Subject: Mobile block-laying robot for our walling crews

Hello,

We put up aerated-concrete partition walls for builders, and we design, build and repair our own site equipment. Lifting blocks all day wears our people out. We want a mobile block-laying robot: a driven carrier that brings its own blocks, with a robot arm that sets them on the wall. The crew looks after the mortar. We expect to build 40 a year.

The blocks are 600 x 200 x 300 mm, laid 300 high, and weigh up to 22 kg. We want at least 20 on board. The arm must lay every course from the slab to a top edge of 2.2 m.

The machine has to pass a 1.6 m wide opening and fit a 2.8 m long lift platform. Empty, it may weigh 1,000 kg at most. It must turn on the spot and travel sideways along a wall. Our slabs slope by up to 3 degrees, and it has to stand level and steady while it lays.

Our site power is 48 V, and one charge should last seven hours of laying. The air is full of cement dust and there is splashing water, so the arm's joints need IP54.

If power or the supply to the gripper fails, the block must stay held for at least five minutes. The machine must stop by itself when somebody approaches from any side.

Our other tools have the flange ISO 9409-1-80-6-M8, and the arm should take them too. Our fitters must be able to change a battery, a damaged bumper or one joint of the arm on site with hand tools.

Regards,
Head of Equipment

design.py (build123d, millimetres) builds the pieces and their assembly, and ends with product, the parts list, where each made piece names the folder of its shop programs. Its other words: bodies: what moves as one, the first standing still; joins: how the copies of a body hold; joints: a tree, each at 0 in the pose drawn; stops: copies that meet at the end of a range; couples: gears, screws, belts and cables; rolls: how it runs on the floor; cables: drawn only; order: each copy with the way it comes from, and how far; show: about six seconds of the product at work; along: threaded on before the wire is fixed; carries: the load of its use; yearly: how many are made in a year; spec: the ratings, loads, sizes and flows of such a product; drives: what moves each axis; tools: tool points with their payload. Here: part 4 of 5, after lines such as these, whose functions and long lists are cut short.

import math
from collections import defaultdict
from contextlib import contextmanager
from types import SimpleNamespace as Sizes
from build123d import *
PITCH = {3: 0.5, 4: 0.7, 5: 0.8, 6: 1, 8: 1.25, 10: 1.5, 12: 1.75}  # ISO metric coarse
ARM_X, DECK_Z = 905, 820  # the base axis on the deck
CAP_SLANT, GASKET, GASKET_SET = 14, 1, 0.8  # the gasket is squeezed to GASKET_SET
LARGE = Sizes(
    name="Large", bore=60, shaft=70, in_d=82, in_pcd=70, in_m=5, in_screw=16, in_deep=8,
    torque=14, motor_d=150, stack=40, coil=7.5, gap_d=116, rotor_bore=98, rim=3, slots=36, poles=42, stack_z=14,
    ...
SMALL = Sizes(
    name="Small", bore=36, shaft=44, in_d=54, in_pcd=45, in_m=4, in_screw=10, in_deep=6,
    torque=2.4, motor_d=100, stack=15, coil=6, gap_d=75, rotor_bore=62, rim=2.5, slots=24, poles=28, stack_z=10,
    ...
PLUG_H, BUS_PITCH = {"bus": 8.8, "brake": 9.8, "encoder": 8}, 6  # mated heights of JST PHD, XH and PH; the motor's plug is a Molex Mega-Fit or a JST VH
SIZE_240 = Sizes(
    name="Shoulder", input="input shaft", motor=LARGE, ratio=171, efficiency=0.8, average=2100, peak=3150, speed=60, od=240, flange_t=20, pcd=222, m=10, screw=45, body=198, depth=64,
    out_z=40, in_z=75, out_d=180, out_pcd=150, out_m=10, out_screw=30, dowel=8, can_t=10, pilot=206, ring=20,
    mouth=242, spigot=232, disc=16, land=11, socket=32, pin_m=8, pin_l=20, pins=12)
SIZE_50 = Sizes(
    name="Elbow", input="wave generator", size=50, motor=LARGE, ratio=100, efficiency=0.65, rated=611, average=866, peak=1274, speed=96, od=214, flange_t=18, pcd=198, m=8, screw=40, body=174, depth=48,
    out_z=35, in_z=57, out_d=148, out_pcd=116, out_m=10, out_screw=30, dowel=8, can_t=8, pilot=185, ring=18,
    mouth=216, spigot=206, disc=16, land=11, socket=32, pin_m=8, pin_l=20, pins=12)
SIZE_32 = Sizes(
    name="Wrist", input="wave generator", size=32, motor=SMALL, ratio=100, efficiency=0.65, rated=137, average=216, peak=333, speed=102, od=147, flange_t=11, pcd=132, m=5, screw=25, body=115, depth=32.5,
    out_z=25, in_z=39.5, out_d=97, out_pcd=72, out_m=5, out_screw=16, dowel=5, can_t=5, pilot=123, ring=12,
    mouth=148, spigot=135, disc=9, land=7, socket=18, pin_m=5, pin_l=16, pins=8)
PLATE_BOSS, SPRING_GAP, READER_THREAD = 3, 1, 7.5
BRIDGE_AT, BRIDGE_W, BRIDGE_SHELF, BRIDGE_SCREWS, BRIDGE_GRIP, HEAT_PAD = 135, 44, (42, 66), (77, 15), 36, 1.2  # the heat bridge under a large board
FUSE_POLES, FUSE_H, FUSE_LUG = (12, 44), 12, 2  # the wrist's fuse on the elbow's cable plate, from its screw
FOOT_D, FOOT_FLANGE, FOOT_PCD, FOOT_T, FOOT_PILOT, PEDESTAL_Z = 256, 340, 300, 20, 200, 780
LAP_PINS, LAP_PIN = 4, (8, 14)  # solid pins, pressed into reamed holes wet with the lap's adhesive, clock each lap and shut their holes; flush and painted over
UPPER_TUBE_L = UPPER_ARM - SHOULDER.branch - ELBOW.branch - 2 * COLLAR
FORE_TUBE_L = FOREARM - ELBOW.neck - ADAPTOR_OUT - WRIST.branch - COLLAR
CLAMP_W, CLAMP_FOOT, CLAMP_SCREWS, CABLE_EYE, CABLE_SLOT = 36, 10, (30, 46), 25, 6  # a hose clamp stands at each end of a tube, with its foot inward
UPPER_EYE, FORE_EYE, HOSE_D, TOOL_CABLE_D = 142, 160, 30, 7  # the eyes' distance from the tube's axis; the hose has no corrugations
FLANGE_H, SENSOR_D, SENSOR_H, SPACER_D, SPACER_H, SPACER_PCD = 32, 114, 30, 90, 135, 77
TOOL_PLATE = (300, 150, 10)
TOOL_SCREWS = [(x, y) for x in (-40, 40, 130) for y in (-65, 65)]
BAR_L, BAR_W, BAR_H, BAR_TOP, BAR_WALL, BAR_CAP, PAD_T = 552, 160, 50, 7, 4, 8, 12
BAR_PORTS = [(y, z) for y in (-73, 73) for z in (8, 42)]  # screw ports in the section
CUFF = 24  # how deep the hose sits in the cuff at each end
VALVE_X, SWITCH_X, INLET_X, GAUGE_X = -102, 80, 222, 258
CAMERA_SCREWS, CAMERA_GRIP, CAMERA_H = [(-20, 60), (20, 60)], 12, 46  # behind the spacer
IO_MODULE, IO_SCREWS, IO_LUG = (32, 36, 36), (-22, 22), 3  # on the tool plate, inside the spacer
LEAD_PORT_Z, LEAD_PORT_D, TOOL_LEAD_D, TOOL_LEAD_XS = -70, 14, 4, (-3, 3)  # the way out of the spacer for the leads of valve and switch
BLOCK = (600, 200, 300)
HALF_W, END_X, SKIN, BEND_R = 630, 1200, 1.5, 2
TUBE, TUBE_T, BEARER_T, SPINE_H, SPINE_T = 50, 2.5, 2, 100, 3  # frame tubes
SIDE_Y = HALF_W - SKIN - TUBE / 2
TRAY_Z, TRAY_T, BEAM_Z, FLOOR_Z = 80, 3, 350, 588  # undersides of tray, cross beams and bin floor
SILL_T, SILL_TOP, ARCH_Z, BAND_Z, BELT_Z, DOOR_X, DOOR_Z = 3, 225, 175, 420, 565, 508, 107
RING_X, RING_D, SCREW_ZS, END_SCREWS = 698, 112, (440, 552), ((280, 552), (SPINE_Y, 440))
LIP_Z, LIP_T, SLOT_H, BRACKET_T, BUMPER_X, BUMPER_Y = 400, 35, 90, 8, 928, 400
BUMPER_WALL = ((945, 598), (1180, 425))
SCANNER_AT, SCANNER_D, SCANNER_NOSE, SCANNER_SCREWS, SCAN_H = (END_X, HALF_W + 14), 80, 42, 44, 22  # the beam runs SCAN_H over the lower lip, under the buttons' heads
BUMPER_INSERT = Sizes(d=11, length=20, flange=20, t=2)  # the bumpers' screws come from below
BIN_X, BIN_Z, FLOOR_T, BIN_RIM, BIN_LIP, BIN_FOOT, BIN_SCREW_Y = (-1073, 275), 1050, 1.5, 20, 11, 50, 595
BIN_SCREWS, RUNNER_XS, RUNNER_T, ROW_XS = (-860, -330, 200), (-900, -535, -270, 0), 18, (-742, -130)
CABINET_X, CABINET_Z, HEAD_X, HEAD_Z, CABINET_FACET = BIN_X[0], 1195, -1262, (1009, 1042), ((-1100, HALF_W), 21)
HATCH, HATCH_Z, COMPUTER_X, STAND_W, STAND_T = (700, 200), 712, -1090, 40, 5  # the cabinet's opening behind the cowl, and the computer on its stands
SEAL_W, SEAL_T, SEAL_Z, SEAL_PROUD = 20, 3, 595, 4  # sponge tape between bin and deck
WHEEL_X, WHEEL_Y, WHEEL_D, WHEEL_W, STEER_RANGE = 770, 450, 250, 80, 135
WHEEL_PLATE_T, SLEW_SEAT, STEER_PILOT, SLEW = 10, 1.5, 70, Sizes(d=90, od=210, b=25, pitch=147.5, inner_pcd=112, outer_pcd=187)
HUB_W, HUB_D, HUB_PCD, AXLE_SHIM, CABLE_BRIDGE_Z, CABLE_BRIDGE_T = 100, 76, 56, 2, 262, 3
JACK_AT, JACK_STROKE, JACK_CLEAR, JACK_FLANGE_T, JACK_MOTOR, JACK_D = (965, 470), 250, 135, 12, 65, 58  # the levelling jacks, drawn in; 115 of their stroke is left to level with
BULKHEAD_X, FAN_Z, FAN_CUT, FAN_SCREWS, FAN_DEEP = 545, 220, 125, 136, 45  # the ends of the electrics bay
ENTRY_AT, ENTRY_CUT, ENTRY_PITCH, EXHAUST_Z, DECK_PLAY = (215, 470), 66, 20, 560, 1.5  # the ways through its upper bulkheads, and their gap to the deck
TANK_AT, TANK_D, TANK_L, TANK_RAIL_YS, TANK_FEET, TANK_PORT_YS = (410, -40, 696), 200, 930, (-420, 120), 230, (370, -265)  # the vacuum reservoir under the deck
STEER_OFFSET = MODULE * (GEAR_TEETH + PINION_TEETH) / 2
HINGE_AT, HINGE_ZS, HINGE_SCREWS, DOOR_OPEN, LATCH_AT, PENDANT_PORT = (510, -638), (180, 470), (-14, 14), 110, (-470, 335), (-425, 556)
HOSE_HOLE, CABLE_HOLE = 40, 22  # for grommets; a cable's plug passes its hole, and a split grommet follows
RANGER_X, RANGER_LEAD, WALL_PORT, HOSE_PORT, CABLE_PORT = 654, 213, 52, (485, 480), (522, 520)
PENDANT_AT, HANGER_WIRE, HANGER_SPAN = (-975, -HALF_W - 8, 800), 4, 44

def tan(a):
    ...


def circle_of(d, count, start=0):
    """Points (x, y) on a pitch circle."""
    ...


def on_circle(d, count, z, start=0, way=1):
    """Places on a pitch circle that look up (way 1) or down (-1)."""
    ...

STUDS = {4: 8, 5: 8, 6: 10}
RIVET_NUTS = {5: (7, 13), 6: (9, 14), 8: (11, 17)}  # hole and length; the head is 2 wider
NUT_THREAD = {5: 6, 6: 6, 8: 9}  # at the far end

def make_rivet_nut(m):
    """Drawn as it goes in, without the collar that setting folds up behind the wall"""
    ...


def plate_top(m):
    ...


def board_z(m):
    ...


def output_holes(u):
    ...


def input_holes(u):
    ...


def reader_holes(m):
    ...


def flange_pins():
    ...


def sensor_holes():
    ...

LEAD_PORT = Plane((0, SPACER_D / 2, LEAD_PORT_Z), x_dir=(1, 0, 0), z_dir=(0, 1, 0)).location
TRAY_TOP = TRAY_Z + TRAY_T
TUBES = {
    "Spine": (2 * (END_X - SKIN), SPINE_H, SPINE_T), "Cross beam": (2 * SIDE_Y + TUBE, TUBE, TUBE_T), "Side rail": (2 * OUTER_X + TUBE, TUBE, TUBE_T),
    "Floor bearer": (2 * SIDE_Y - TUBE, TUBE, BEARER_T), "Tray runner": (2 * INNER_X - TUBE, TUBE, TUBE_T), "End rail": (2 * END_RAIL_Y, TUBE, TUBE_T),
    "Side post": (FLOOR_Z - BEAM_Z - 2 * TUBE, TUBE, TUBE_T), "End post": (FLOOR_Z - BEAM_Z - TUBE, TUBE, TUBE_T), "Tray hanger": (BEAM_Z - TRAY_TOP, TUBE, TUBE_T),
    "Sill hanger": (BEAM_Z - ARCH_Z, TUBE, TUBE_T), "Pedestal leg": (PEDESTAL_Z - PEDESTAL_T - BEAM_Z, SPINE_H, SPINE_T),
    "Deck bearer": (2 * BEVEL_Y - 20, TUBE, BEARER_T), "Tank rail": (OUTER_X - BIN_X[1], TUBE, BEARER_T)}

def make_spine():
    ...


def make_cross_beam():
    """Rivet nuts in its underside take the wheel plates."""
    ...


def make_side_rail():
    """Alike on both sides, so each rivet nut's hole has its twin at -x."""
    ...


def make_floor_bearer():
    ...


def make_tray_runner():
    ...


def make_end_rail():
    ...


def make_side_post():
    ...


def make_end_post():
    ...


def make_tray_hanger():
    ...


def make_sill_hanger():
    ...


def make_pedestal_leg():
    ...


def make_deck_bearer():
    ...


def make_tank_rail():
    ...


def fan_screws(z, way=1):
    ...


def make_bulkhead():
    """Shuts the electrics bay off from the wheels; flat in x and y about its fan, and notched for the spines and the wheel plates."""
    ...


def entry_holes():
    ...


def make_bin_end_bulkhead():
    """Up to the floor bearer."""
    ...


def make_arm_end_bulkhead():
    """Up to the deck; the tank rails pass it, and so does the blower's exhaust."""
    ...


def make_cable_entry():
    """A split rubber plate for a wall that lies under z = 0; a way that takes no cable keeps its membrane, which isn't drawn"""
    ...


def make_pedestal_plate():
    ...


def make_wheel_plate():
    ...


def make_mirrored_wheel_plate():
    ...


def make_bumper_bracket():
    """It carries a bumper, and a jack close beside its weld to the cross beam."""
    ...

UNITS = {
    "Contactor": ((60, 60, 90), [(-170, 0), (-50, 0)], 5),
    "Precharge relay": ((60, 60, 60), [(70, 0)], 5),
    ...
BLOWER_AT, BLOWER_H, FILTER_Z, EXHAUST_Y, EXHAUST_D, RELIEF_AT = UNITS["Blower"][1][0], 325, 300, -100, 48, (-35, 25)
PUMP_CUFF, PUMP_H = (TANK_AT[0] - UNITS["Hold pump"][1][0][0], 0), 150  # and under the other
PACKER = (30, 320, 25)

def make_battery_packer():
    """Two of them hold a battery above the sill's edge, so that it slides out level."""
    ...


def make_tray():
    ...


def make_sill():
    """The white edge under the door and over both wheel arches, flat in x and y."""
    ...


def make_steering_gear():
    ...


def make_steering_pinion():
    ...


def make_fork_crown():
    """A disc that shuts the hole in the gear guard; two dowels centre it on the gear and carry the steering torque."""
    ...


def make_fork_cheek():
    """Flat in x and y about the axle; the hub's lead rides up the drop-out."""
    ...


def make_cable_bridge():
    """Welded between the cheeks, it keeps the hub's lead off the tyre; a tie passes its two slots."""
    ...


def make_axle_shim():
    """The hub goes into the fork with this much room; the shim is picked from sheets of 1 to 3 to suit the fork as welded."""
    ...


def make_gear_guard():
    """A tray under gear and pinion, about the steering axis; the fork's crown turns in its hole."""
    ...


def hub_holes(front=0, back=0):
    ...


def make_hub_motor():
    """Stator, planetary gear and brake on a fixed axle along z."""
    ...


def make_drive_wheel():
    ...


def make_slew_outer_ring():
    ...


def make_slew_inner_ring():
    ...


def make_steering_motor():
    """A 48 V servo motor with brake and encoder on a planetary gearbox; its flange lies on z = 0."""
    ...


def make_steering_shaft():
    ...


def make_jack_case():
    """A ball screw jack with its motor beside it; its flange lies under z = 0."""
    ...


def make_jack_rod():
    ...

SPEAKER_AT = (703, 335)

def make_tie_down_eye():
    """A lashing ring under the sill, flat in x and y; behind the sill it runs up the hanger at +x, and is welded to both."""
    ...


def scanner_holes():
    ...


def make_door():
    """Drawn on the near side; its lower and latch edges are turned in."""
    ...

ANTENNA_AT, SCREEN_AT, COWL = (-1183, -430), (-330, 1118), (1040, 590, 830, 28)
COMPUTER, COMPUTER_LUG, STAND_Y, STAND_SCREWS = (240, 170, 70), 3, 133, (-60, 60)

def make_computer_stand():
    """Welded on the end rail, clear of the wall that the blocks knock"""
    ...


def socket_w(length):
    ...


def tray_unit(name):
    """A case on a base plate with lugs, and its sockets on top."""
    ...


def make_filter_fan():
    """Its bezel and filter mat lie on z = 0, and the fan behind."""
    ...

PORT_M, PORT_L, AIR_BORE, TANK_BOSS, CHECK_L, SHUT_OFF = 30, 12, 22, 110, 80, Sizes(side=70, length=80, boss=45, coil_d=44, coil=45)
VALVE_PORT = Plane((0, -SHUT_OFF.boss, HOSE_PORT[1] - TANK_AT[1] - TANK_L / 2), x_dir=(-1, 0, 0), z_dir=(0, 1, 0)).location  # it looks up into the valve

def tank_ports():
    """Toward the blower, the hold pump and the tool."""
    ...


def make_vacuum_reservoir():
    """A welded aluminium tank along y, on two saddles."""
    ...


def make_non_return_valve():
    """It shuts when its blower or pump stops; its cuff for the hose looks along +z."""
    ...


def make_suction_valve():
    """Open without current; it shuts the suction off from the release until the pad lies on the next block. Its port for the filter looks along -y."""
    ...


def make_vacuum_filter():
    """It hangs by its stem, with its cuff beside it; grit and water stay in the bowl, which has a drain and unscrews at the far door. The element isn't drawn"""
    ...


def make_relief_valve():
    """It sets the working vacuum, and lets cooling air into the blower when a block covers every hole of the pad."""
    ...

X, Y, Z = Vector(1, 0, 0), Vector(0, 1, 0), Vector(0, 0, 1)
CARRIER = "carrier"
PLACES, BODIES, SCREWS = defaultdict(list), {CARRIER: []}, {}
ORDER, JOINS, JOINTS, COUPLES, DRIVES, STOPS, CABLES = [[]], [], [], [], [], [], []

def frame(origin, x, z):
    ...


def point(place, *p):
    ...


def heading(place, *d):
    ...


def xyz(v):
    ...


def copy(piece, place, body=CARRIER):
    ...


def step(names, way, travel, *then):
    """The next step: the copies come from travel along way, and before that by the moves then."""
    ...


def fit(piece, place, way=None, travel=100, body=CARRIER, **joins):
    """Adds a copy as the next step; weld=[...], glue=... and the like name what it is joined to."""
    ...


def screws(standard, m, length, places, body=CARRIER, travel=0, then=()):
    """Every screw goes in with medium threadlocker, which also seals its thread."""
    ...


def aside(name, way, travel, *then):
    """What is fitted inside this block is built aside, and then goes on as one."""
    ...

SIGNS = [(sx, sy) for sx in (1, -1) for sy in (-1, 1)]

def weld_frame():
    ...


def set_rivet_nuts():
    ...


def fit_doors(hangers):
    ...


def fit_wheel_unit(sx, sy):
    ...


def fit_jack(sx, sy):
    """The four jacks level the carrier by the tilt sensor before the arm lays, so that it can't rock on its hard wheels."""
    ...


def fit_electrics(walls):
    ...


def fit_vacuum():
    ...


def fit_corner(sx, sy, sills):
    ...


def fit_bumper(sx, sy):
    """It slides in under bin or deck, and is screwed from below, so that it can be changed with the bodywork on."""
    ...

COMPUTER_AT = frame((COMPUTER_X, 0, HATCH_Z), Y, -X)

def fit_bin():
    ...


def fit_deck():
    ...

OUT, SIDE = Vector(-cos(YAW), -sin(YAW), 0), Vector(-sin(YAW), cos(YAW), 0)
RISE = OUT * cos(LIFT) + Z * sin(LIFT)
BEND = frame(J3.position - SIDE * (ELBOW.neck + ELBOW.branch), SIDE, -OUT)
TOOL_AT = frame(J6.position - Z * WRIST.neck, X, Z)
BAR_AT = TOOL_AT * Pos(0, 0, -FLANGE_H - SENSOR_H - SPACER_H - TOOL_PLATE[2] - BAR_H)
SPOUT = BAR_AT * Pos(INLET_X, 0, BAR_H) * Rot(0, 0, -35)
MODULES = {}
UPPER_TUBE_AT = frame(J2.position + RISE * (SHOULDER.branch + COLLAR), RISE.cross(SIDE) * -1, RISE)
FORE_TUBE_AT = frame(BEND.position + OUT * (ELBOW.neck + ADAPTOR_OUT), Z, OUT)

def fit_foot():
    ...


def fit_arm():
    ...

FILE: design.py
def fit_tool():
    flange = fit("Tool flange", TOOL_AT, -Z, 40, "tool")
    screws("ISO10642", 5, 16, [TOOL_AT * p for p in flange_pins()], "tool")
    sensor = TOOL_AT * Pos(0, 0, -FLANGE_H)
    fit("Dowel 8x16", sensor * Pos(40, 0, -8), -Z, 20, "tool", press=flange)
    gauge = fit("Force sensor", sensor, -Z, 30, "tool")
    screws("ISO4762", 8, 30, [sensor * p for p in on_circle(80, 6, 10 - SENSOR_H, 30, -1)], "tool", 10)
    spacer = sensor * Pos(0, 0, -SENSOR_H)
    fit("Dowel 6x12", spacer * Pos(25, 0, -6), -Z, 20, "tool", press=gauge)
    tube = fit("Tool spacer", spacer, -Z, 30, "tool")
    fit("Lead seal", spacer * LEAD_PORT, Y, 20, "tool", press=tube)
    screws("ISO4762", 6, 20, [spacer * p for p in on_circle(50, 4, -12, 45, -1)], "tool", SPACER_H)
    plate = BAR_AT * Pos(0, 0, BAR_H)
    with aside("tool plate", -Z, 60):
        fit("Tool plate", plate, body="tool")
        fit("Camera", plate * Pos(0, 0, TOOL_PLATE[2]), Z, 30, "tool")
        screws("ISO4762", 4, 20, [plate * Pos(x, y, TOOL_PLATE[2] + CAMERA_GRIP) for x, y in CAMERA_SCREWS], "tool", CAMERA_H)
        fit("Tool IO module", plate * Pos(0, 0, TOOL_PLATE[2]), Z, 30, "tool")
        screws("ISO4762", 4, 10, [plate * Pos(x, 0, TOOL_PLATE[2] + IO_LUG) for x in IO_SCREWS], "tool", IO_MODULE[2])
    screws("ISO10642", 6, 20, [plate * p for p in on_circle(SPACER_PCD, 4, 0, 45, -1)], "tool")
    with aside("vacuum bar", -Z, 30):
        bar = fit("Vacuum bar", BAR_AT, body="tool")
        fit("Bar insert", BAR_AT, X, BAR_L + 10, "tool", glue=bar)
        for way in (1, -1):
            end = BAR_AT * frame((way * BAR_L / 2, 0, 0), Y * way, X * way)
            fit("Bar gasket", end, X * way, 20, "tool")
            fit("Bar end cap", end * Pos(0, 0, GASKET_SET), X * way, 20, "tool")
            screws("ISO7380", 5, 20, [end * Pos(y, z, GASKET_SET + BAR_CAP) for y, z in BAR_PORTS], "tool")
        pad = fit("Suction pad", BAR_AT, -Z, 20, "tool", glue=bar)
        # The four ports' threads are sealed with pipe sealant
        fit("Hose elbow", SPOUT, Z, 20, "tool")
        fit("Vacuum gauge", plate * Pos(GAUGE_X, 0), Z, 20, "tool")
    screws("ISO10642", 6, 20, [plate * Pos(x, y, TOOL_PLATE[2]) for x, y in TOOL_SCREWS], "tool", CAMERA_H)
    for piece, x in (("Release valve", VALVE_X), ("Vacuum switch", SWITCH_X)):
        step([copy(piece, plate * Pos(x, 0, TOOL_PLATE[2]), "tool")], Z, 18, Y * -200)
    return pad


def load_blocks(runners):
    """A full lower course and three blocks of the upper one; the vacuum holds the next."""
    length, width, height = BLOCK
    spot = lambda x, k, course: Pos(x, (k - 2.5) * (width + 1), FLOOR_Z + FLOOR_T + RUNNER_T + course * height)
    lower = {(x, k): fit("Block", spot(x, k, 0), Z, 500, rests=pair) for x, pair in zip(ROW_XS, (runners[:2], runners[2:])) for k in range(6)}
    for k in range(3):
        fit("Block", spot(ROW_XS[0], k, 1), Z, 160, rests=lower[ROW_XS[0], k])
    fit("Block", BAR_AT * Pos(0, 0, -PAD_T - height), -Y, 400, "tool")


PENDANT = frame(PENDANT_AT, X, -Y)


def hang_pendant(hanger):
    names = step([copy(f"Pendant {part}", PENDANT) for part in ("case", "screen", "keys", "stop", "enabling switch")], Z, 14, Y * -150)
    JOINS.append([names[0], hanger, "linked"])  # it hangs by its handle on an open hook and lifts off


HANGERS, SILLS, UPPER_WALLS = weld_frame()
set_rivet_nuts()
WHEEL_UNITS = {corner: fit_wheel_unit(*corner) for corner in SIGNS}
for corner in SIGNS:
    fit_jack(*corner)
fit_electrics(UPPER_WALLS)
fit_doors(HANGERS)
fit_vacuum()
for corner in SIGNS:
    fit_corner(*corner, SILLS)
HANGER, RUNNERS = fit_bin()
fit_foot()
fit_deck()
for corner in SIGNS:
    fit_bumper(*corner)
fit_arm()
PAD = fit_tool()
hang_pendant(HANGER)
load_blocks(RUNNERS)


# ================================================================ wiring and hose
RED, DARK, GREY_CABLE, ORANGE, YELLOW, CREAM = "red rubber", "black rubber", "grey plastic", "orange plastic", "yellow plastic", "#d3c3ab plastic"
BEND_RADII = 3.5  # of a cable's diameter


def lay(d, finish, *corners):
    """A cable along straight runs between corners (body, point), each corner rounded."""
    corners = [(body, Vector(p)) for body, p in corners]
    ways = [(b - a).normalized() for (_, a), (_, b) in zip(corners, corners[1:])]
    through = [(*corners[0], ways[0])]
    for (body, p), before, after in zip(corners[1:], ways, ways[1:]):
        back = BEND_RADII * d * tan(before.get_angle(after) / 2)
        for spot, way in ((p - before * back, before), (p + after * back, after)):
            if (spot - through[-1][1]).dot(way) > 1:
                through.append((body, spot, way))
    through = [t for t in through if (t[1] - corners[-1][1]).length > 1] + [(*corners[-1], ways[-1])]
    CABLES.append({"d": d, "finish": finish, "through": [[body, xyz(p), xyz(way)] for body, p, way in through]})


def drape(d, finish, *spots):
    """A hose or cord that hangs in curves through spots (body, point) or (body, point, heading)."""
    points, through = [Vector(s[1]) for s in spots], []
    for k, s in enumerate(spots):
        way = s[2] if len(s) > 2 else (points[k + 1] - points[k]).normalized() + (points[k] - points[k - 1]).normalized()
        through.append([s[0], xyz(points[k]), xyz(Vector(way).normalized())])
    CABLES.append({"d": d, "finish": finish, "through": through})
    return through


def on(body, place, *points):
    return [(body, point(place, *p)) for p in points]


# ---------------------------------------------------------------- inside the arm
STRANDS = (("power", 1, RED), ("power", -1, DARK), ("bus", 1, GREY_CABLE), ("bus", -1, YELLOW))  # the yellow cable has safe rail, safety bus and release cores; it shares the bus plug


def strand_d(m, kind):
    return m.core_d if kind == "power" else m.bus_d


def lane(m, kind, pole):
    """The four strands lie side by side, across y, in a wire tube, with the power cores outside."""
    return (m.core_d + 1) * pole * (1.5 if kind == "power" else 0.5)


def plug_way(name, side, kind, pole, shift=0):
    """From a terminal or plug on a joint's board to the middle of its wire tube's far end, or out into its branch; shift moves it beside its lane."""
    j = MODULES[name]
    m, across, d = j.h.unit.motor, lane(j.h.unit.motor, kind, pole), strand_d(j.h.unit.motor, kind)
    level = (j.board.position - j.place.position).dot(heading(j.place, 0, 0, 1)) + m.board_t
    if kind == "power":  # it runs straight for the length of its lug
        x, y, top = m.terminal[0], pole * m.terminal[1], level + m.lug_z
        way, straight = on(j.body, j.place, (x, y, top)), m.lug_l
    else:
        x, y = m.plugs[f"{side} bus"]
        y, top = y + (pole * BUS_PITCH + shift) / 2, level + max(PLUG_H["bus"], m.cable_post + 3) + BEND_RADII * d
        way, straight = on(j.body, j.place, (x, y, level + PLUG_H["bus"]), (x, y, top)), BEND_RADII * d
    if side == "centre":
        return way + on(j.body, j.place, (shift, across, top)) + on(j.driven, j.place, (shift, across, -j.h.neck + 10))
    down = max(m.board_d / 2 + d + 2, x + straight + BEND_RADII * d)
    return way + on(j.body, j.place, (down, y, top), (down, across, 0), (j.h.branch + 15, across, 0))


def wire_joint(name):
    """The motor's three loose cores and the leads of brake and encoder each go up through a notch of the board and down into a plug."""
    j = MODULES[name]
    m = j.h.unit.motor
    way, board, back = m.lead_r, board_z(m) + m.board_t, plate_top(m) + m.brake_h
    leads = [(point(Pos(*m.plugs["motor"]) * Rot(0, 0, 45), (1 - k) * m.motor_pitch, 0), m.motor_plug_h, m.lead_d, ORANGE, [(x, way + y, m.stack_z + m.stack + m.coil)])
             for k, (x, y) in enumerate(circle_of(1.2 * m.lead_d, 3, 90))]
    leads += [(Vector(m.plugs["brake"]), PLUG_H["brake"], 2.5, DARK, [(2, 1 - m.brake_d / 2, back)]),
              (Vector(m.plugs["encoder"]), PLUG_H["encoder"], 3, GREY_CABLE, [(-2, max(2 - m.reader_d / 2, 11 - way), back + m.ring_t + 3), (-2, -way, back + m.ring_t + 3)])]
    for plug, high, d, finish, start in leads:
        top = board + high + BEND_RADII * d
        lay(d, finish, *on(j.body, j.motor, *start, (*start[-1][:2], top), (plug.X, plug.Y, top), (plug.X, plug.Y, board + high)))


def wire_arm():
    for name in MODULES:
        wire_joint(name)
    for kind, pole, finish in STRANDS:
        way = lambda name, side: plug_way(name, side, kind, pole)
        large, small = strand_d(LARGE, kind), strand_d(SMALL, kind)
        lay(large, finish, *way("base", "branch")[:-1], *way("shoulder", "centre")[::-1])
        lay(large, finish, *way("shoulder", "branch"), *way("elbow", "branch")[::-1])
        onward = way("elbow", "centre")
        if finish == RED:  # up through the cable plate, and by way of the wrist's fuse
            board, fuse, over = MODULES["elbow"].board * Pos(0, 0, LARGE.board_t), PLACES["Wrist fuse"][0], FUSE_H + BEND_RADII * small
            high = LARGE.cable_post + SKIN + over
            lay(small, finish, onward[0], *on("upper arm", board, (14, 16, LARGE.lug_z), (14, 16, high + small)), *on("upper arm", fuse, (FUSE_POLES[0], 0, over + small), (FUSE_POLES[0], 0, FUSE_H)))
            onward[:2] = on("upper arm", fuse, (FUSE_POLES[1], 0, FUSE_H), (FUSE_POLES[1], 0, over)) + on("upper arm", board, (0, lane(LARGE, kind, pole), high))
        lay(small, finish, *onward, *on("forearm", BEND, (0, lane(SMALL, kind, pole), 0)), *way("wrist pitch", "branch")[::-1])
        lay(small, finish, *way("wrist pitch", "centre"), *way("wrist turn", "branch")[-2::-1])
        lay(small, finish, *way("wrist turn", "centre"), *way("tool roll", "branch")[-2::-1])
    sensor = TOOL_AT * Pos(0, 0, -FLANGE_H)
    module, port = IO_MODULE[2] - SENSOR_H - SPACER_H, LEAD_PORT_Z - SENSOR_H
    lay(SMALL.bus_d, GREY_CABLE, *plug_way("tool roll", "centre", "bus", 1), *on("tool", sensor, (0, 3, 28), (0, 15, 4)))
    lay(SMALL.bus_d, GREY_CABLE, *plug_way("tool roll", "centre", "bus", -1), *on("tool", sensor, (0, -4, module)))
    for x, top, out, finish in zip((VALVE_X, SWITCH_X), (124, 116), TOOL_LEAD_XS, (GREY_CABLE, DARK)):
        top += TOOL_PLATE[2] + BAR_H
        lay(TOOL_LEAD_D, finish, *on("tool", sensor, (out, 8, module), (out, 8, port), (out, 75, port), (out, 75, -SENSOR_H)),
            *on("tool", BAR_AT, (x, 60, top + 22), (x, 0, top + 22), (x, 0, top)))


# ---------------------------------------------------------------- inside the carrier
TAKEN, POLE_PITCH = defaultdict(int), 12
LOOM_Z = (440, 520)  # the loom lies between the cross beams and the floor bearers


def terminal(name, k=0, way=1):
    """The next free pole of a socket on a tray unit."""
    (length, _, height), spots, _ = UNITS[name]
    column, row = divmod(TAKEN[name, k, way], 3)
    TAKEN[name, k, way] += 1
    first = (socket_w(length) // POLE_PITCH - 1) / 2
    return Vector(spots[k][0] + way * length / 4 + POLE_PITCH * (column - first), spots[k][1] + POLE_PITCH * (0, -1, 1)[row], TRAY_TOP + height + 8 + PACKER[2] * (name == "Battery"))


def loom(d, finish, start, *rest, z=None):
    """Rises from a terminal into the loom and runs by the corners rest; a corner (x, y) lies in the loom."""
    z = z or LOOM_Z[0] + 10 * (len(CABLES) % ((LOOM_Z[1] - LOOM_Z[0]) // 10))
    corners = [p if isinstance(p[0], str) else (CARRIER, p if len(p) == 3 else (*p, z)) for p in map(tuple, rest)]
    lay(d, finish, (CARRIER, start), (CARRIER, (start.X, start.Y, z)), *corners)


def link(d, finish, start, end):
    loom(d, finish, start, (end.X, end.Y), end)


def entry(sx, sy):
    """The next free way through a cable entry: a corner inside the bay, and one outside."""
    dy, dz = entry_holes()[TAKEN["entry", sx, sy]]
    TAKEN["entry", sx, sy] += 1
    return [(sx * (BULKHEAD_X + dx), sy * ENTRY_AT[0] + dy, ENTRY_AT[1] + dz) for dx in (-50, 50)]


def lead_out(d, finish, start, corner, *rest):
    """Leaves the bay by the cable entry of a corner, and runs on at its level."""
    inside, outside = entry(*corner)
    loom(d, finish, start, inside, outside, *rest, z=inside[2])


def minus():
    return terminal("Fuse block", 0, -1)


def fused():
    return terminal("Fuse block", 0, 1)


def safe_rail():
    return terminal("Safety relay", 0, 1)


def release():
    return terminal("Brake release", 0, 1)


def wire_supply():
    for k in (0, 1):
        link(11, RED, terminal("Battery", k, 1), terminal("Main switch", 0, 1))
        link(11, DARK, terminal("Battery", k, -1), terminal("Main switch", 0, -1))
        link(5, GREY_CABLE, terminal("Battery", k, -1), terminal("Robot controller", 0, 1))
        link(4, GREY_CABLE, terminal("Safety controller", 0, 1), terminal("Contactor", k, -1))
    for way, finish in ((1, RED), (-1, DARK)):
        link(9, finish, terminal("Charge socket", 0, way), terminal("Main switch", 0, way))
    link(11, RED, terminal("Main switch", 0, 1), terminal("Contactor", 0, -1))
    link(11, RED, terminal("Contactor", 0, 1), terminal("Contactor", 1, -1))
    link(11, RED, terminal("Contactor", 1, 1), fused())
    for way in (-1, 1):  # the precharge bridges the second contactor
        link(4, RED, terminal("Contactor", 1, way), terminal("Precharge relay", 0, way))
    link(11, RED, terminal("Main switch", 0, 1), fused())
    link(11, DARK, terminal("Main switch", 0, -1), minus())
    for source, finish, way in ((fused, RED, 1), (minus, DARK, -1)):
        link(7, finish, source(), terminal("Brake chopper", 0, way))
    for name in ("Converter", "Safety relay", "Jack driver"):
        link(8, DARK, fused(), terminal(name, 0, 1 if name == "Converter" else -1))
    link(6, DARK, fused(), terminal("Standby battery", 0, -1))
    link(5, GREY_CABLE, terminal("Standby battery", 0, -1), terminal("Robot controller", 0, -1))
    for name in ("Hold pump", "Brake release"):
        link(6, DARK, terminal("Standby battery", 0, 1), terminal(name, 0, -1))


def wire_controls():
    for name in ("Robot controller", "Safety controller"):
        link(6, DARK, terminal("Converter", 0, -1), terminal(name, 0, 1))
        link(6, GREY_CABLE, terminal(name, 0, -1), terminal("Pendant box", 0, 1))
    for name in ("Safety controller", "Tilt sensor", "Jack driver"):
        link(5, GREY_CABLE, terminal("Robot controller", 0, 1), terminal(name, 0, -1))
    for name in ("Safety relay", "Precharge relay"):
        link(4, GREY_CABLE, terminal("Safety controller", 0, 1), terminal(name, 0, -1))
    for source in (safe_rail, release):
        link(4, YELLOW, source(), terminal("Jack driver", 0, -1))
    for sx in (1, -1):
        x, y, z = sx * (BULKHEAD_X - FAN_DEEP - 15), 54, FAN_Z + 54
        loom(3, DARK, terminal("Converter", 0, -1), (x, y), (x, y, z), (sx * (BULKHEAD_X + SKIN - FAN_DEEP), y, z))
    x, y = BLOWER_AT
    for d, dx, start in ((12, -15, fused()), (5, 15, terminal("Robot controller", 0, 1))):
        loom(d, DARK, start, (x - 150, y - 160), (x + dx, y - 160), (x + dx, y - 160, 170), (x + dx, y - 68, 170))
    coil = (TANK_AT[0], TANK_AT[1] + TANK_L / 2 + SHUT_OFF.length + SHUT_OFF.coil / 2)
    loom(5, DARK, terminal("Robot controller", 0, 1), (coil[0] - 150, coil[1] + 30), (coil[0], coil[1] + 30), (coil[0], coil[1] + 30, TANK_AT[2] - 70), (*coil, TANK_AT[2] - SHUT_OFF.coil_d / 2))
    sources = (fused(), minus(), terminal("Robot controller", 0, 1), safe_rail())
    strands = [(*strand, strand_d(LARGE, strand[0]), 0, start) for strand, start in zip(STRANDS, sources)]
    strands += [("bus", -1, YELLOW, 4, shift, start) for shift, start in ((-8, terminal("Safety controller", 0, 1)), (8, release()))]  # from the base's board on, the three yellow leads are one
    for k, (kind, pole, finish, d, shift, start) in enumerate(strands):
        up, y = plug_way("base", "centre", kind, pole, shift)[::-1], 10 * k - 25
        lead_out(d, finish, start, (1, -1 if k < 4 else 1), (ARM_X - 240, y), (ARM_X - 100, y), (ARM_X - 100, y, 670), (up[0][1].X, up[0][1].Y, 670), *up)
    speaker = (-SPEAKER_AT[0], 35 - HALF_W)
    lead_out(4, GREY_CABLE, terminal("Robot controller", 0, -1), (-1, -1), speaker, (*speaker, SPEAKER_AT[1] + 30))
    riser, low, top = COMPUTER_X - 25, HATCH_Z - COMPUTER[1] / 2, HATCH_Z + COMPUTER[1] / 2
    for sy, start in ((-1, terminal("Converter", 0, -1)), (1, terminal("Robot controller", 0, -1))):
        lead_out(6, DARK, start, (-1, sy), (-700, sy * 40), (riser, sy * 40), (riser, sy * 40, low))
    here = lambda *points: [(CARRIER, p) for p in points]
    lay(5, DARK, *here((*ANTENNA_AT, CABINET_Z - 16), (*ANTENNA_AT, 1060), (riser, -80, 900), (riser, -80, top)))
    lay(6, DARK, *here((HEAD_X + 16, *SCREEN_AT), (riser - 50, *SCREEN_AT), (riser, -40, 920), (riser, -40, top)))


def wire_corner(k):
    """Wheel unit, jack, button, range sensor and scanner of the corner by the wheel driver k."""
    sx, sy = (int(math.copysign(1, c)) for c in UNITS["Wheel driver"][1][k])
    for d, finish, start in ((6, RED, fused()), (6, DARK, minus()), (5, GREY_CABLE, terminal("Robot controller", 0, -1)), (4, YELLOW, safe_rail()), (4, YELLOW, release())):
        link(d, finish, start, terminal("Wheel driver", k, -sx))
    at, fork = WHEEL_UNITS[sx, sy]
    over, out, axle = CABLE_BRIDGE_Z + CABLE_BRIDGE_T + 4.5, HUB_W / 2 + 36, WHEEL_D / 2
    corner, motor, button = (sx, sy), sy * (WHEEL_Y - STEER_OFFSET), (BAND_Z + BELT_Z) / 2
    lead_out(8, ORANGE, terminal("Wheel driver", k, sx), corner, (sx * 640, sy * WHEEL_Y), (sx * WHEEL_X, sy * WHEEL_Y), (sx * WHEEL_X, sy * WHEEL_Y, BEAM_Z + 40),
             *on(fork, at, (0, 0, over), (0, out, over), (0, out, axle), (0, HUB_W / 2, axle)))
    lead_out(8, ORANGE, terminal("Wheel driver", k, sx), corner, (sx * 660, motor), (sx * (WHEEL_X - 30), motor))
    x, y = sx * (JACK_AT[0] + JACK_MOTOR), sy * (JACK_AT[1] - 130)
    lead_out(7, ORANGE, terminal("Jack driver", 0, 1), corner, (sx * 680, sy * 250), (sx * 960, sy * 250), (x, y), (x, y, 250), (x, sy * (JACK_AT[1] - JACK_D / 2), 250))
    lead_out(5, GREY_CABLE, terminal("Safety controller", 0, sx), corner, (sx * RING_X, sy * 500, button), (sx * RING_X, sy * (HALF_W + SKIN - 49), button))
    lead_out(4, GREY_CABLE, terminal("Safety controller", 0, sx), corner, (sx * RANGER_X, sy * SIDE_Y), (sx * RANGER_X, sy * SIDE_Y, RANGER_LEAD),
             (sx * RANGER_X, sy * (HALF_W - SKIN + SILL_T), RANGER_LEAD))
    if sx == sy:  # a scanner stops the drives, and its scan steers the carrier; both leads lie in the quarter that it doesn't scan
        a, b, centre = (Vector(sx * p[0], sy * p[1], LIP_Z + LIP_T + SLOT_H / 2) for p in (*BUMPER_WALL, SCANNER_AT))
        port, away = (a + b) / 2 + (b - a).normalized() * WALL_PORT, Z.cross(b - a).normalized()
        way = [Vector(sx * 680, sy * 390, port.Z), port - away * 100, port + away * 60, centre - away * SCANNER_D / 2]
        for name, dz in (("Safety controller", -4), ("Robot controller", 4)):
            lead_out(6, GREY_CABLE, terminal(name, 0, -1), corner, *[p + Z * dz for p in way])


def wire_carrier():
    """The loom is drawn without the ties that hold it to the frame"""
    wire_supply()
    wire_controls()
    for k in range(4):
        wire_corner(k)


# ---------------------------------------------------------------- outside: pendant cord, vacuum hose and tool cable
def wire_pendant():
    (x, z), y, end = PENDANT_PORT, -HALF_W - 36, terminal("Pendant box", 0, -1)
    drape(7, "#a3302c plastic", (CARRIER, point(PENDANT, 150, -102, 26), (1, 0, -1)), (CARRIER, (-770, y, 635)), (CARRIER, (-695, y, 595)), (CARRIER, (-565, y - 4, 572)),
          (CARRIER, (x - 32, y - 4, z), X), (CARRIER, (x, y + 28, z), Y), (CARRIER, (x, 60 - HALF_W, z), Y), (CARRIER, (x, -440, 500)),
          (CARRIER, (end.X, end.Y - 50, 480), Y), (CARRIER, (end.X, end.Y, 430), -Z), (CARRIER, end, -Z))


def eyes(body, tube, eye, length, y):
    """The ways through a tube's two clamps."""
    along = heading(tube, 0, 0, 1)
    return [[(body, point(tube, eye, y, z + dz), along) for dz in (-CLAMP_W / 2, CLAMP_W / 2)] for z in (CLAMP_W / 2, length - CLAMP_W / 2)]


def fit_hose():
    x, y = HOSE_PORT
    for port, cuff in zip(TANK_PORT_YS, (BLOWER_H, PUMP_H)):
        drape(HOSE_D, CREAM, *[(CARRIER, (TANK_AT[0], port, z), Z) for z in (TRAY_TOP + cuff - CUFF, TANK_AT[2] - TANK_BOSS - CHECK_L + CUFF)])
    silencer = Pos(*BLOWER_AT) * Pos(0, EXHAUST_Y)  # the blower breathes out under the deck, outside the bay and far from the floor
    lay(HOSE_D, CREAM, *on(CARRIER, silencer, (0, 0, TRAY_TOP + BLOWER_H - CUFF), (0, 0, EXHAUST_Z), (BULKHEAD_X + 40 - BLOWER_AT[0], 0, EXHAUST_Z)))
    upper, fore = (lambda *p: ("upper arm", point(UPPER_TUBE_AT, *p))), (lambda *p: ("forearm", point(FORE_TUBE_AT, *p)))
    (a, b), (c, d) = eyes("upper arm", UPPER_TUBE_AT, UPPER_EYE, UPPER_TUBE_L, 0), eyes("forearm", FORE_TUBE_AT, FORE_EYE, FORE_TUBE_L, 0)
    wraps = [(*upper(152, 0, 160), RISE), (*fore(142, 0, 322), OUT), ("forearm", Vector(-622, -195, 2040), Vector(-0.5, -0.3, -0.8))]
    ties = [upper(140, 0, 380)[1], (540, 190, 2205), fore(147, 0, 165)[1], fore(140, -20, 715)[1], (-632, -150, 1845)]
    # Hose and tool cable lie on the deck in a loop of 1,400, under the shoulder's sweep, which pays out as the base turns
    lies = DECK_Z + HOSE_D / 2 + 1
    spots = [(CARRIER, (x, y, TANK_AT[2] - SHUT_OFF.boss - CUFF), Z), (CARRIER, (x, y, 830), Z),
             (CARRIER, (x - 50, y - 95, 935), (-0.4, -1, 0)), (CARRIER, (400, 200, lies), -Y), (CARRIER, (500, 100, lies), X), (CARRIER, (600, 200, lies), Y), (CARRIER, (600, 370, lies), Y), (CARRIER, (710, 480, lies), X),
             ("base link", (960, 440, lies), X), ("base link", (1085, 400, 900)), ("base link", (1112, 365, 1030)), ("base link", (1080, 350, 1150)), *a]
    for spot in [wraps[0], upper(140, 0, 380), *b, ("upper arm", (575, 320, 1990)), ("upper arm", (595, 270, 2130)), ("forearm", (540, 190, 2205)), ("forearm", (440, 90, 2220)), ("forearm", (290, 5, 2170)), *c, ("forearm", ties[2]), wraps[1], *d,
                 fore(140, -20, 715), wraps[2], ("forearm", (-645, -195, 1930)), ("tool", ties[4]), ("tool", (-610, -90, 1790)), *[("tool", point(SPOUT, 0, dy, 62), heading(SPOUT, 0, 1, 0)) for dy in (-52, CUFF - 50)]]:
        spots += [(spot[0], spot[1] + spot[2].normalized() * ds, spot[2]) for ds in (-18, 18)] if spot in wraps else [spot]
    hose = drape(HOSE_D, CREAM, *spots)
    for body, at, way in wraps:  # wraps of tape keep the hose from chafing
        drape(HOSE_D + 10, DARK, *[(body, at + way.normalized() * ds, way) for ds in (-18, 18)])
    for body, at, way in hose:  # cable ties and a hose clip
        if any((Vector(at) - Vector(tie)).length < 1 for tie in ties):
            drape(HOSE_D + 3, DARK, *[(body, Vector(at) + Vector(way) * ds, way) for ds in (-2.5, 2.5)])
    (a, b), (c, d) = eyes("upper arm", UPPER_TUBE_AT, UPPER_EYE, UPPER_TUBE_L, -CABLE_EYE), eyes("forearm", FORE_TUBE_AT, FORE_EYE, FORE_TUBE_L, -CABLE_EYE)
    start, camera = point(COMPUTER_AT, 0, COMPUTER[1] / 2, 25), point(BAR_AT, 30, 76, BAR_H + TOOL_PLATE[2] + 34)
    (x, y), lies, (inside, outside) = CABLE_PORT, DECK_Z + TOOL_CABLE_D / 2 + 1, entry(-1, 1)
    drape(TOOL_CABLE_D, DARK, (CARRIER, start, -Z), (CARRIER, (start.X, 0, 570), -Z), (CARRIER, (start.X + 50, 0, 525), X), (CARRIER, (-850, 60, 520)), (CARRIER, outside, X), (CARRIER, inside, X),
          (CARRIER, (-100, y + 30, 525), X), (CARRIER, (x - 70, y + 30, 525), X), (CARRIER, (x, y + 10, 600), Z), (CARRIER, (x, y, 760), Z), (CARRIER, (x, y, 830), Z),
          (CARRIER, (x, y - 55, 880), -Y), (CARRIER, (470, 320, lies), (-0.5, -1, 0)), (CARRIER, (430, 200, lies), -Y), (CARRIER, (500, 130, lies), X),
          (CARRIER, (570, 200, lies), Y), (CARRIER, (570, 380, lies), Y), (CARRIER, (705, 510, lies), X), ("base link", (960, 470, lies), X), ("base link", (1112, 420, 890)),
          ("base link", (1140, 345, 1030)), ("base link", (1085, 310, 1150)), *a,
          upper(178, -25, 170), upper(160, -28, 400), *b, ("upper arm", (570, 285, 1990)), ("upper arm", (575, 230, 2130)), ("forearm", (420, 55, 2185)), *c, fore(160, -30, 150), fore(98, -40, 335),
          fore(128, -32, 480), *d, fore(165, -45, 665), ("forearm", (-585, -205, 2060)), ("tool", (-615, -215, 1930)), ("tool", (-605, -80, 1850)),
          ("tool", camera + Vector(170, 0, 40)), ("tool", camera, -X))


wire_carrier()
wire_arm()
wire_pendant()
fit_hose()


# ================================================================ the list of pieces
STEEL, SHEET, ALLOY, CASTING = "mild steel S235", "steel DC01", "aluminium 6061-T6", "aluminium A356"
WHITE, BLUE, BLACK, GREY, BRIGHT = "#e9ebea paint", "#2a568f paint", "#1d1e22 paint", "#6c6e74 paint", "anodised aluminium"
PIECES = {}


def made(material, finish, *names, folder=None, **more):
    for name in names:
        PIECES[name] = {"folder": folder or name.lower().replace(" ", "_").replace("-", "_"), "material": material, "finish": finish, **more}


def bought(sold_as, *parts):
    """Each part is (piece, material, finish, grams) or that and its threads."""
    for name, material, finish, grams, *threads in parts:
        PIECES[name] = {"bought": sold_as, "material": material, "finish": finish, "grams": grams, **({"threads": threads[0]} if threads else {})}


def tapped(places, d, deep, pitch=None, male=False):
    return [{"male": male, "d": d, "pitch": pitch or PITCH[d], "from": xyz(p.position), "to": xyz(point(p, 0, 0, -deep))} for p in places]


def stem(d, length, pitch, start=0):
    return tapped([Pos(0, 0, start)], d, length, pitch, True)


made(STEEL, WHITE, *TUBES, "Tray", "Sill", "Wheel plate", "Mirrored wheel plate", "Bumper bracket", "Pedestal plate", "Tie-down eye", "Deck cleat", "Computer stand")
made(STEEL, BLACK, "Fork crown", "Fork cheek", "Cable bridge")
made("alloy steel 42CrMo4", "blackened steel", "Steering gear", "Steering pinion")
made(SHEET, WHITE, "Arm end near panel", "Arm end far panel", "Bin end near panel", "Bin end far panel", "Door", "Bin floor", "Bin near side", "Bin far side", "Bin cabinet wall", "Bin arm wall",
     "Cabinet hood", "Cabinet near side", "Cabinet far side", "Vent cowl", "Deck near skirt", "Deck far skirt", "Bulkhead", "Arm end bulkhead", "Bin end bulkhead")
made(SHEET, BLUE, "Deck bevel", "Deck corner", "Deck end bevel")
made(SHEET, GREY, "Deck top")
made(STEEL, "#5a5d68 paint", "Foot ring")
made(SHEET, BLACK, "Band", "Gear guard")
made(SHEET, "zinc steel", "Cable plate", "Axle shim")
made("aluminium 6063-T6", "aluminium", "Heat bridge")
made(ALLOY, "aluminium", "Battery packer")
made("aluminium 5052-H32", "#9a9da2 paint", "Trim arc")
made("acrylic", "#1c2a3c plastic", "Door window")
made("ASA", "#d9602e plastic", "Stop ring", folder="guard_ring")
made("ASA", "#2f8fd6 plastic", "Start ring", folder="guard_ring")
made("HDPE", "black plastic", "Arm end lip", "Bin end lip", "Lower scanner lip", "Upper scanner lip", "Bumper wall")
made("rubber NR", "black rubber", "Floor runner", "Arch guard")
made(STEEL, "#a5a59f paint", "Pendant hanger")
made(CASTING, WHITE, "Base housing", "Shoulder housing", "Elbow housing", "Wrist housing")
made(CASTING, BLUE, "Shoulder cap", "Elbow cap", "Wrist cap")
made("rubber EPDM", "black rubber", "Shoulder gasket", "Elbow gasket", "Wrist gasket", "Bar gasket")
made(ALLOY, WHITE, "Foot", "Upper arm tube", "Upper arm collar", "Forearm tube", "Forearm collar", "Forearm root", "Forearm ring", "Tool flange")
made("ASA", "black plastic", "Upper arm clamp", "Forearm clamp")
made(ALLOY, BRIGHT, "Tool spacer", "Tool plate")
made("aluminium 6063-T6", BRIGHT, "Vacuum bar")
made(ALLOY, "#8f9bc8 anodised aluminium", "Bar end cap")
made("PVC", "grey plastic", "Bar insert")
made("foam", "black foam", "Suction pad")
STRAIN_WAVE = "strain wave reducer, hollow unit {size} with crossed roller bearing, {ratio} to 1, {rated} N m at 2000 rpm, average up to {average} N m, peak {peak} N m"
CYCLOIDAL = "cycloidal reducer, hollow unit {od} with two main bearings, {ratio} to 1, 1600 N m at 15 rpm and {average} N m at 6 rpm, start and stop 4000 N m, tilting moment 4000 N m"

for u, kind, kg in ((SIZE_240, CYCLOIDAL, 22), (SIZE_50, STRAIN_WAVE, 12), (SIZE_32, STRAIN_WAVE, 3.6)):
    made(ALLOY, BRIGHT, f"{u.name} motor can", f"{u.name} output flange", f"{u.name} wire tube")
    bought(kind.format(**vars(u)),
           (f"{u.name} reducer case", "alloy steel", "grey steel", 735 * kg),
           (f"{u.name} reducer output", "bearing steel", "bright steel", 210 * kg, tapped(output_holes(u), u.out_m, u.out_screw - u.disc + 2)),
           (f"{u.name} {u.input}", "alloy steel", "bright steel", 55 * kg, tapped(input_holes(u), u.motor.in_m, u.motor.in_deep)))
    bought(f"lathe-cut rotary lip seal {u.spigot} x {u.mouth}, NBR", (f"{u.name} lip seal", "rubber NBR", "black rubber", u.spigot / 10))
for m, rating, stator, coils, magnets, hold, brake in ((LARGE, "peak 40 N m, 48 V 1.5 kW", 1800, 560, 915, 25, 1550), (SMALL, "peak 6.7 N m, 48 V 430 W", 255, 250, 177, 4, 380)):
    made("steel C45", "blackened steel", f"{m.name} rotor shaft")
    made(ALLOY, BRIGHT, f"{m.name} rear plate")
    made("FR4", "green", f"{m.name} drive board")
    bought(f"frameless torque motor {m.motor_d} x {m.stack}, bore {m.rotor_bore}, {m.torque} N m, {rating}", (f"{m.name} stator", "laminated silicon steel", "steel", stator),
           (f"{m.name} windings", "copper, potted", "copper", coils), (f"{m.name} magnet ring", "steel ring with neodymium magnets", "nickel", magnets))
    for role, (d, od, b) in (("rotor", m.bearing), ("tube", m.tube_bearing)):
        grams = round((od * od - d * d) * b / 480)
        bought(f"deep groove ball bearing {d} x {od} x {b}, sealed", *[(f"{m.name} {role} bearing {side}", "bearing steel", "bright steel", grams) for side in ("outer", "inner")])
    bought(f"bearing preload wave washer {m.bearing[1]}, strip 0.5, free height 3", (f"{m.name} wave spring", "spring steel", "blackened steel", round(m.bearing[1] / 38)))
    PIECES[f"{m.name} wave spring"]["flexible"] = True
    bought(f"hollow spring-applied brake {hold} N m, 48 V, floating disc, bore {m.brake_bore} with two flats", (f"{m.name} brake", "mild steel S235", "zinc steel", brake, tapped(reader_holes(m), 3, READER_THREAD)),
           (f"{m.name} brake disc", "steel hub with linings", "black linings", brake / 8))
    bought(f"magnetic encoder ring {m.tail_d} H7 for bonding, incremental", (f"{m.name} rotor encoder ring", "steel with a magnetic face", "black", m.tail_d / 2))
    bought(f"magnetic encoder ring {m.tube_bearing[0]} H7 for bonding, absolute 19 bit", (f"{m.name} output encoder ring", "steel with a magnetic face", "black", m.tail_d / 4))
    bought(f"dual encoder reader {m.reader_d}, 5 V, BiSS-C, with a battery-free turn counter and an independent safety channel, 24 V, CANopen Safety, PL d",
           (f"{m.name} encoder reader", "FR4", "green", m.reader_d / 3))
for length in (LARGE.post, SMALL.post, LARGE.cable_post):
    bought(f"hexagon standoff M4 x {length}, male and female", (f"Standoff M4x{length}", "brass", "nickel", length * 0.3, stem(4, STUDS[4], 0.7) + tapped([Pos(0, 0, length)], 4, 10)))
bought(f"thermal gap pad {BRIDGE_W} x {BRIDGE_SHELF[1] - BRIDGE_SHELF[0]} x {HEAT_PAD}, 3 W/mK, insulating, self-adhesive", ("Heat pad", "silicone", "grey rubber", 4))
bought("blade fuse 25 A 58 V in a holder with screw lug", ("Wrist fuse", "PA6", "black plastic", 15))
DECK_POST = DECK_Z - SKIN - PEDESTAL_Z
bought(f"hexagon standoff M6 x {DECK_POST}, male and female", ("Deck standoff", "steel", "zinc steel", 25, stem(6, STUDS[6], 1) + tapped([Pos(0, 0, DECK_POST)], 6, 15)))
for d, length in ((8, 16), (5, 10), (6, 12), (10, 30), LAP_PIN):
    PIECES[f"Dowel {d}x{length}"] = {"bought": f"ISO2338 {d}x{length}", **({"finish": WHITE} if (d, length) == LAP_PIN else {})}
for name, hole, bore, wall, grams in (("Hose grommet", HOSE_HOLE, 32, SKIN, 7), ("Cable grommet", CABLE_HOLE, 8, SKIN, 1), ("Rail grommet", CABLE_HOLE, 8, TUBE_T, 1)):
    bought(f"split rubber grommet for a {hole} mm hole, {hole} x {bore}, {wall} mm panel", (name, "rubber EPDM", "black rubber", grams))
    PIECES[name]["flexible"] = True
bought(f"split membrane cable entry plate for a cut-out {ENTRY_CUT} x {ENTRY_CUT}, 9 cables of 4 to 8, IP54", ("Cable entry", "rubber EPDM", "black rubber", 45))
bought(f"split sealing plug for a {LEAD_PORT_D} mm hole, 2 cables of {TOOL_LEAD_D}", ("Lead seal", "rubber EPDM", "black rubber", 2))
bought(f"closed-cell EPDM foam tape {SEAL_W} x {SEAL_T}, self-adhesive", ("Deck seal", "foam", "black foam", 15))
for m, (_, length) in RIVET_NUTS.items():
    bought(f"blind rivet nut M{m}, countersunk head, sheet 1.5-3.5, steel", (f"Rivet nut M{m}", "zinc steel", "zinc steel", m * m / 12, tapped([Pos(0, 0, NUT_THREAD[m] - length)], m, NUT_THREAD[m])))
PIECES["Clinch nut"] = {"bought": "CLINCH M5"}
bought("flanged press-in insert M8 x 20 for plastics, knurled", ("Bumper insert", "brass", "nickel", 12, tapped([Pos(0, 0, BUMPER_INSERT.t)], 8, BUMPER_INSERT.length + BUMPER_INSERT.t)))
for name, (standard, m, length) in SCREWS.items():
    PIECES[name] = {"bought": f"{standard} M{m}x{length}", **({"finish": WHITE} if name in ("Countersunk screw M8x20", "Countersunk screw M5x16") else {})}
bought("bolted crossed roller bearing 90 x 210 x 25, static 76.8 kN", ("Slew outer ring", "bearing steel", "bright steel", 3100),
       ("Slew inner ring", "bearing steel", "bright steel", 1800, tapped(on_circle(SLEW.inner_pcd, 12, SLEW.b), 8, SLEW.b)))
bought("geared hub motor wheel 250 x 80 with brake and encoder, 48 V 500 W, 70 N m, 800 kg, axial lead with plug 16", ("Hub motor", "aluminium and steel", "black paint", 6000, tapped(hub_holes(), 8, 14)),
       ("Drive wheel", "polyurethane on aluminium", "black rubber", 3500))
bought("servo motor 48 V 200 W with brake, encoder and planetary gearbox 50 to 1, 32 N m", ("Steering motor", "aluminium and steel", "black paint", 3300), ("Steering shaft", "alloy steel", "bright steel", 300))
bought(f"levelling jack, ball screw actuator 7.5 kN, stroke {JACK_STROKE}, 60 mm/s, with 48 V 600 W servo motor, brake and encoder", ("Jack case", "aluminium and steel", "black paint", 5100), ("Jack rod", "steel", "chrome", 2100))
for name, sold_as, finish, grams in (
        ("Battery", "lithium iron phosphate battery 48 V 100 Ah 150 A with protection, thermistor and CAN", "#23508c paint", 42000),
        ("Standby battery", "standby supply 48 V 5 Ah, lithium iron phosphate, with charger, protection, thermistor, two fused outputs and CAN", "#23508c paint", 2800),
        ("Hold pump", "twin diaphragm vacuum pump 48 V 150 W, 8 m3/h at -150 mbar, with silencer and its own switch at -150 mbar", "grey paint", 3500),
        ("Brake release", "brake release unit 48 V with key, selector for six joints, wheels and jacks, and pulsed hold-to-run button", "yellow plastic", 350),
        ("Wheel driver", "two-axis servo drive 48 V 25 A with safe torque off and brake release input", "black paint", 900), ("Robot controller", "robot motion controller 24 V 60 W", "grey paint", 3000),
        ("Safety controller", "safety controller 24 V, two channels, with safe limits of position, speed and space for six axes on CANopen Safety", "yellow plastic", 700), ("Converter", "DC converter 48 V to 24 V 480 W", "aluminium", 900),
        ("Contactor", "DC contactor 48 V 200 A with mirror contact, coil 24 V", "black plastic", 450), ("Main switch", "battery isolator 200 A with fuses of 150 A for the drives and 60 A for the rest", "red plastic", 800),
        ("Fuse block", "MIDI fuse block 58 V with minus bar: 2 x 80 A and 5 x 30 A switched; 30 A, 15 A and 2 x 10 A unswitched", "black plastic", 700),
        ("Precharge relay", "precharge relay with resistor 10 ohm 100 W and bus voltage monitor, coil 24 V", "black plastic", 300),
        ("Safety relay", "safety relay with two force-guided contacts in series, 48 V DC 10 A, coil 24 V", "yellow plastic", 400),
        ("Brake chopper", "braking chopper with resistor 0.6 ohm, cuts in at 58 V, 95 A for 2 s", "aluminium", 1500),
        ("Pendant box", "pendant junction box with socket, parts the safety contacts from data and 24 V", "grey plastic", 250),
        ("Tilt sensor", "two-axis inclinometer 24 V, 0.01 degrees, CAN", "black plastic", 150),
        ("Jack driver", "four-axis servo drive 48 V 30 A with safe torque off and brake release input", "black paint", 900),
        ("Charge socket", "battery charge socket 48 V 80 A, touch-safe, with fuse", "grey plastic", 350),
        ("Blower", "side channel vacuum blower with filter, silencer and driver, 48 V 1.1 kW, -400 mbar and 95 m3/h at full speed, set to 80% of that speed", "grey paint", 14000)):
    bought(sold_as, (name, "steel and plastics", finish, grams))
PIECES["Blower"]["threads"] = tapped([Pos(*RELIEF_AT, FILTER_Z)], 20, 14, 1.5)
bought("fanless box computer 24 V 60 W", ("Computer", "aluminium", "black paint", 2500))
bought("filter fan 125, 24 V 5 W, 60 m3/h, IP54", ("Filter fan", "ABS", "grey plastic", 500, tapped(fan_screws(0, -1), 5, 12)))
bought(f"vacuum reservoir 27 litres, {TANK_D} x {TANK_L}, three ports M30 x 1.5", ("Vacuum reservoir", "aluminium", "aluminium", 4700, tapped(tank_ports(), PORT_M, PORT_L + 4, 1.5)))
bought("vacuum non-return valve with screw cuff for hose 30, stem M30 x 1.5", ("Non-return valve", "aluminium", BRIGHT, 250, stem(PORT_M, PORT_L, 1.5)))
bought("vacuum shut-off valve, bore 22, normally open, solenoid 24 V 8 W, stem and port M30 x 1.5",
       ("Suction valve", "aluminium", "black paint", 1200, stem(PORT_M, PORT_L, 1.5) + tapped([VALVE_PORT * Rot(180, 0, 0)], PORT_M, PORT_L + 4, 1.5)))
bought("vacuum filter 5 um, 60 m3/h, with grit and water trap, clear bowl and drain, screw cuff for hose 30, stem M30 x 1.5", ("Vacuum filter", "aluminium and PC", "grey plastic", 800, stem(PORT_M, PORT_L, 1.5, PORT_L)))
bought("vacuum relief valve, opens at -180 mbar, 25 m3/h, stem M20 x 1.5", ("Relief valve", "brass", "nickel", 200, stem(20, 10, 1.5)))
bought("stereo depth camera 24 V 3 W, Ethernet, IP65", ("Camera", "aluminium", "#c9cacb paint", 200))
bought("safety laser scanner 80 x 86, 24 V 5 W, 275 degrees, protective field 5 m", ("Scanner", "aluminium and PC", "#25233a plastic", 700, tapped(scanner_holes(), 5, 11)))
bought("ultrasonic range sensor 24 V, self-adhesive", ("Range sensor", "ABS", "black plastic", 30))
bought("speaker 116, 8 ohm 10 W", ("Speaker", "steel and paper", "black paint", 250))
bought("emergency stop button 22 mm, two break contacts", ("Stop button", "PA6", "red plastic", 60, stem(22, 22, 1.5)))
bought("start button 22 mm, lit, 24 V", ("Start button", "stainless steel", "stainless steel", 50, stem(22, 22, 1.5)))
bought("dome antenna 148, stud M22", ("Antenna", "ASA", "#b9bab4 plastic", 400, stem(22, 16, 1.5)))
bought("status screen 7 inch 24 V, one-hole mounting 22 mm", ("Status screen", "ABS", "#3a3f46 plastic", 450, stem(22, 16, 1.5)))
bought("panel nut M22 x 1.5", ("Panel nut", "brass", "nickel", 9, tapped([Pos(0, 0, 5)], 22, 5, 1.5)))
bought("flush quarter-turn cam latch 28 x 82 with detent and adjustable cam", ("Latch case", "zinc", "#55574f paint", 160, tapped([Pos(0, dy, 0) for dy in (-52, 52)], 4, 6)), ("Latch cam", "steel", "zinc steel", 60))
bought("cabinet hinge 50, one leaf to weld and one to screw, with stop at 110 degrees", ("Hinge fixed leaf", STEEL, WHITE, 45), ("Hinge door leaf", STEEL, WHITE, 25))
bought("teach pendant 8 inch with keys, mode switch, three-position enabling switch and emergency stop, 24 V", ("Pendant case", "ABS", "#33373c plastic", 1100), ("Pendant screen", "glass", "#66708a plastic", 150),
       ("Pendant keys", "silicone", "#cfd6d8 plastic", 20), ("Pendant stop", "PA6", "red plastic", 20), ("Pendant enabling switch", "silicone", "yellow rubber", 20))
bought("six-axis force sensor 1000 N 100 N m, 24 V", ("Force sensor", "aluminium", "#b4b6b8 anodised aluminium", 700, tapped(sensor_holes(), 6, 10)))
bought("I/O module 24 V on CAN, two outputs of 0.5 A and two inputs", ("Tool IO module", "PA6", "black plastic", 50))
bought("vacuum release valve with silencer, normally shut, solenoid 24 V 8 W, stem M16 x 1.5", ("Release valve", "aluminium", "#c9cacb paint", 650, stem(16, 17, 1.5)))
bought("vacuum switch 24 V with filter and a self-powered low-vacuum sounder, stem M16 x 1.5", ("Vacuum switch", "aluminium", "#c9cacb paint", 250, stem(16, 17, 1.5)))
bought("swivel elbow with screw cuff for hose 30, stem M24 x 1.5", ("Hose elbow", "aluminium", "#a79c98 anodised aluminium", 180, stem(24, 8, 1.5)))
bought("vacuum gauge 28, stem M10 x 1", ("Vacuum gauge", "brass", "nickel", 40, stem(10, 7, 1)))
bought("aerated concrete block 600 x 200 x 300", ("Block", "aerated concrete", "#76757b paint", 21000))
PIECES["Block"]["prop"] = True


def placed(piece, shape):
    return [place * shape for place in PLACES[piece]]


if __name__ == "__main__":
    assembly = Compound(children=[
        *placed("Tray", make_tray()),  # Tray
        *placed("Floor bearer", make_floor_bearer()),  # Floor bearer
        *placed("Tray runner", make_tray_runner()),  # Tray runner
        *placed("Tray hanger", make_tray_hanger()),  # Tray hanger
        *placed("Bulkhead", make_bulkhead()),  # Bulkhead
        *placed("Cross beam", make_cross_beam()),  # Cross beam
        *placed("Spine", make_spine()),  # Spine
        *placed("Wheel plate", make_wheel_plate()),  # Wheel plate
        *placed("Mirrored wheel plate", make_mirrored_wheel_plate()),  # Mirrored wheel plate
        *placed("Sill hanger", make_sill_hanger()),  # Sill hanger
        *placed("Side post", make_side_post()),  # Side post
        *placed("End post", make_end_post()),  # End post
        *placed("Bumper bracket", make_bumper_bracket()),  # Bumper bracket
        *placed("Pedestal leg", make_pedestal_leg()),  # Pedestal leg
        *placed("Side rail", make_side_rail()),  # Side rail
        *placed("Arm end bulkhead", make_arm_end_bulkhead()),  # Arm end bulkhead
        *placed("Bin end bulkhead", make_bin_end_bulkhead()),  # Bin end bulkhead
        *placed("Tank rail", make_tank_rail()),  # Tank rail
        *placed("End rail", make_end_rail()),  # End rail
        *placed("Computer stand", make_computer_stand()),  # Computer stand
        *placed("Pedestal plate", make_pedestal_plate()),  # Pedestal plate
        *placed("Sill", make_sill()),  # Sill
        *placed("Tie-down eye", make_tie_down_eye()),  # Tie-down eye
        *placed("Deck bearer", make_deck_bearer()),  # Deck bearer
        *placed("Rivet nut M5", make_rivet_nut(5)),  # Rivet nut M5
        *placed("Rivet nut M6", make_rivet_nut(6)),  # Rivet nut M6
        *placed("Rivet nut M8", make_rivet_nut(8)),  # Rivet nut M8
        *placed("Slew outer ring", make_slew_outer_ring()),  # Slew outer ring
        *placed("Slew inner ring", make_slew_inner_ring()),  # Slew inner ring
        *placed("Fork crown", make_fork_crown()),  # Fork crown
        *placed("Fork cheek", make_fork_cheek()),  # Fork cheek
        *placed("Cable bridge", make_cable_bridge()),  # Cable bridge
        *placed("Steering gear", make_steering_gear()),  # Steering gear
        *placed("Gear guard", make_gear_guard()),  # Gear guard
        *placed("Hub motor", make_hub_motor()),  # Hub motor
        *placed("Drive wheel", make_drive_wheel()),  # Drive wheel
        *placed("Axle shim", make_axle_shim()),  # Axle shim
        *placed("Steering motor", make_steering_motor()),  # Steering motor
        *placed("Steering shaft", make_steering_shaft()),  # Steering shaft
        *placed("Steering pinion", make_steering_pinion()),  # Steering pinion
        *placed("Jack case", make_jack_case()),  # Jack case
        *placed("Jack rod", make_jack_rod()),  # Jack rod
        *placed("Cable entry", make_cable_entry()),  # Cable entry
        *placed("Filter fan", make_filter_fan()),  # Filter fan
        *placed("Contactor", tray_unit("Contactor")),  # Contactor
        *placed("Robot controller", tray_unit("Robot controller")),  # Robot controller
        *placed("Safety controller", tray_unit("Safety controller")),  # Safety controller
        *placed("Converter", tray_unit("Converter")),  # Converter
        *placed("Precharge relay", tray_unit("Precharge relay")),  # Precharge relay
        *placed("Safety relay", tray_unit("Safety relay")),  # Safety relay
        *placed("Tilt sensor", tray_unit("Tilt sensor")),  # Tilt sensor
        *placed("Jack driver", tray_unit("Jack driver")),  # Jack driver
        *placed("Brake chopper", tray_unit("Brake chopper")),  # Brake chopper
        *placed("Pendant box", tray_unit("Pendant box")),  # Pendant box
        *placed("Hold pump", tray_unit("Hold pump")),  # Hold pump
        *placed("Standby battery", tray_unit("Standby battery")),  # Standby battery
        *placed("Wheel driver", tray_unit("Wheel driver")),  # Wheel driver
        *placed("Blower", tray_unit("Blower")),  # Blower
        *placed("Battery", tray_unit("Battery")),  # Battery
        *placed("Battery packer", make_battery_packer()),  # Battery packer
        *placed("Main switch", tray_unit("Main switch")),  # Main switch
        *placed("Fuse block", tray_unit("Fuse block")),  # Fuse block
        *placed("Brake release", tray_unit("Brake release")),  # Brake release
        *placed("Charge socket", tray_unit("Charge socket")),  # Charge socket
        *placed("Relief valve", make_relief_valve()),  # Relief valve
        *placed("Vacuum reservoir", make_vacuum_reservoir()),  # Vacuum reservoir
        *placed("Non-return valve", make_non_return_valve()),  # Non-return valve
        *placed("Suction valve", make_suction_valve()),  # Suction valve
        *placed("Vacuum filter", make_vacuum_filter()),  # Vacuum filter
        *placed("Door", make_door()),  # Door
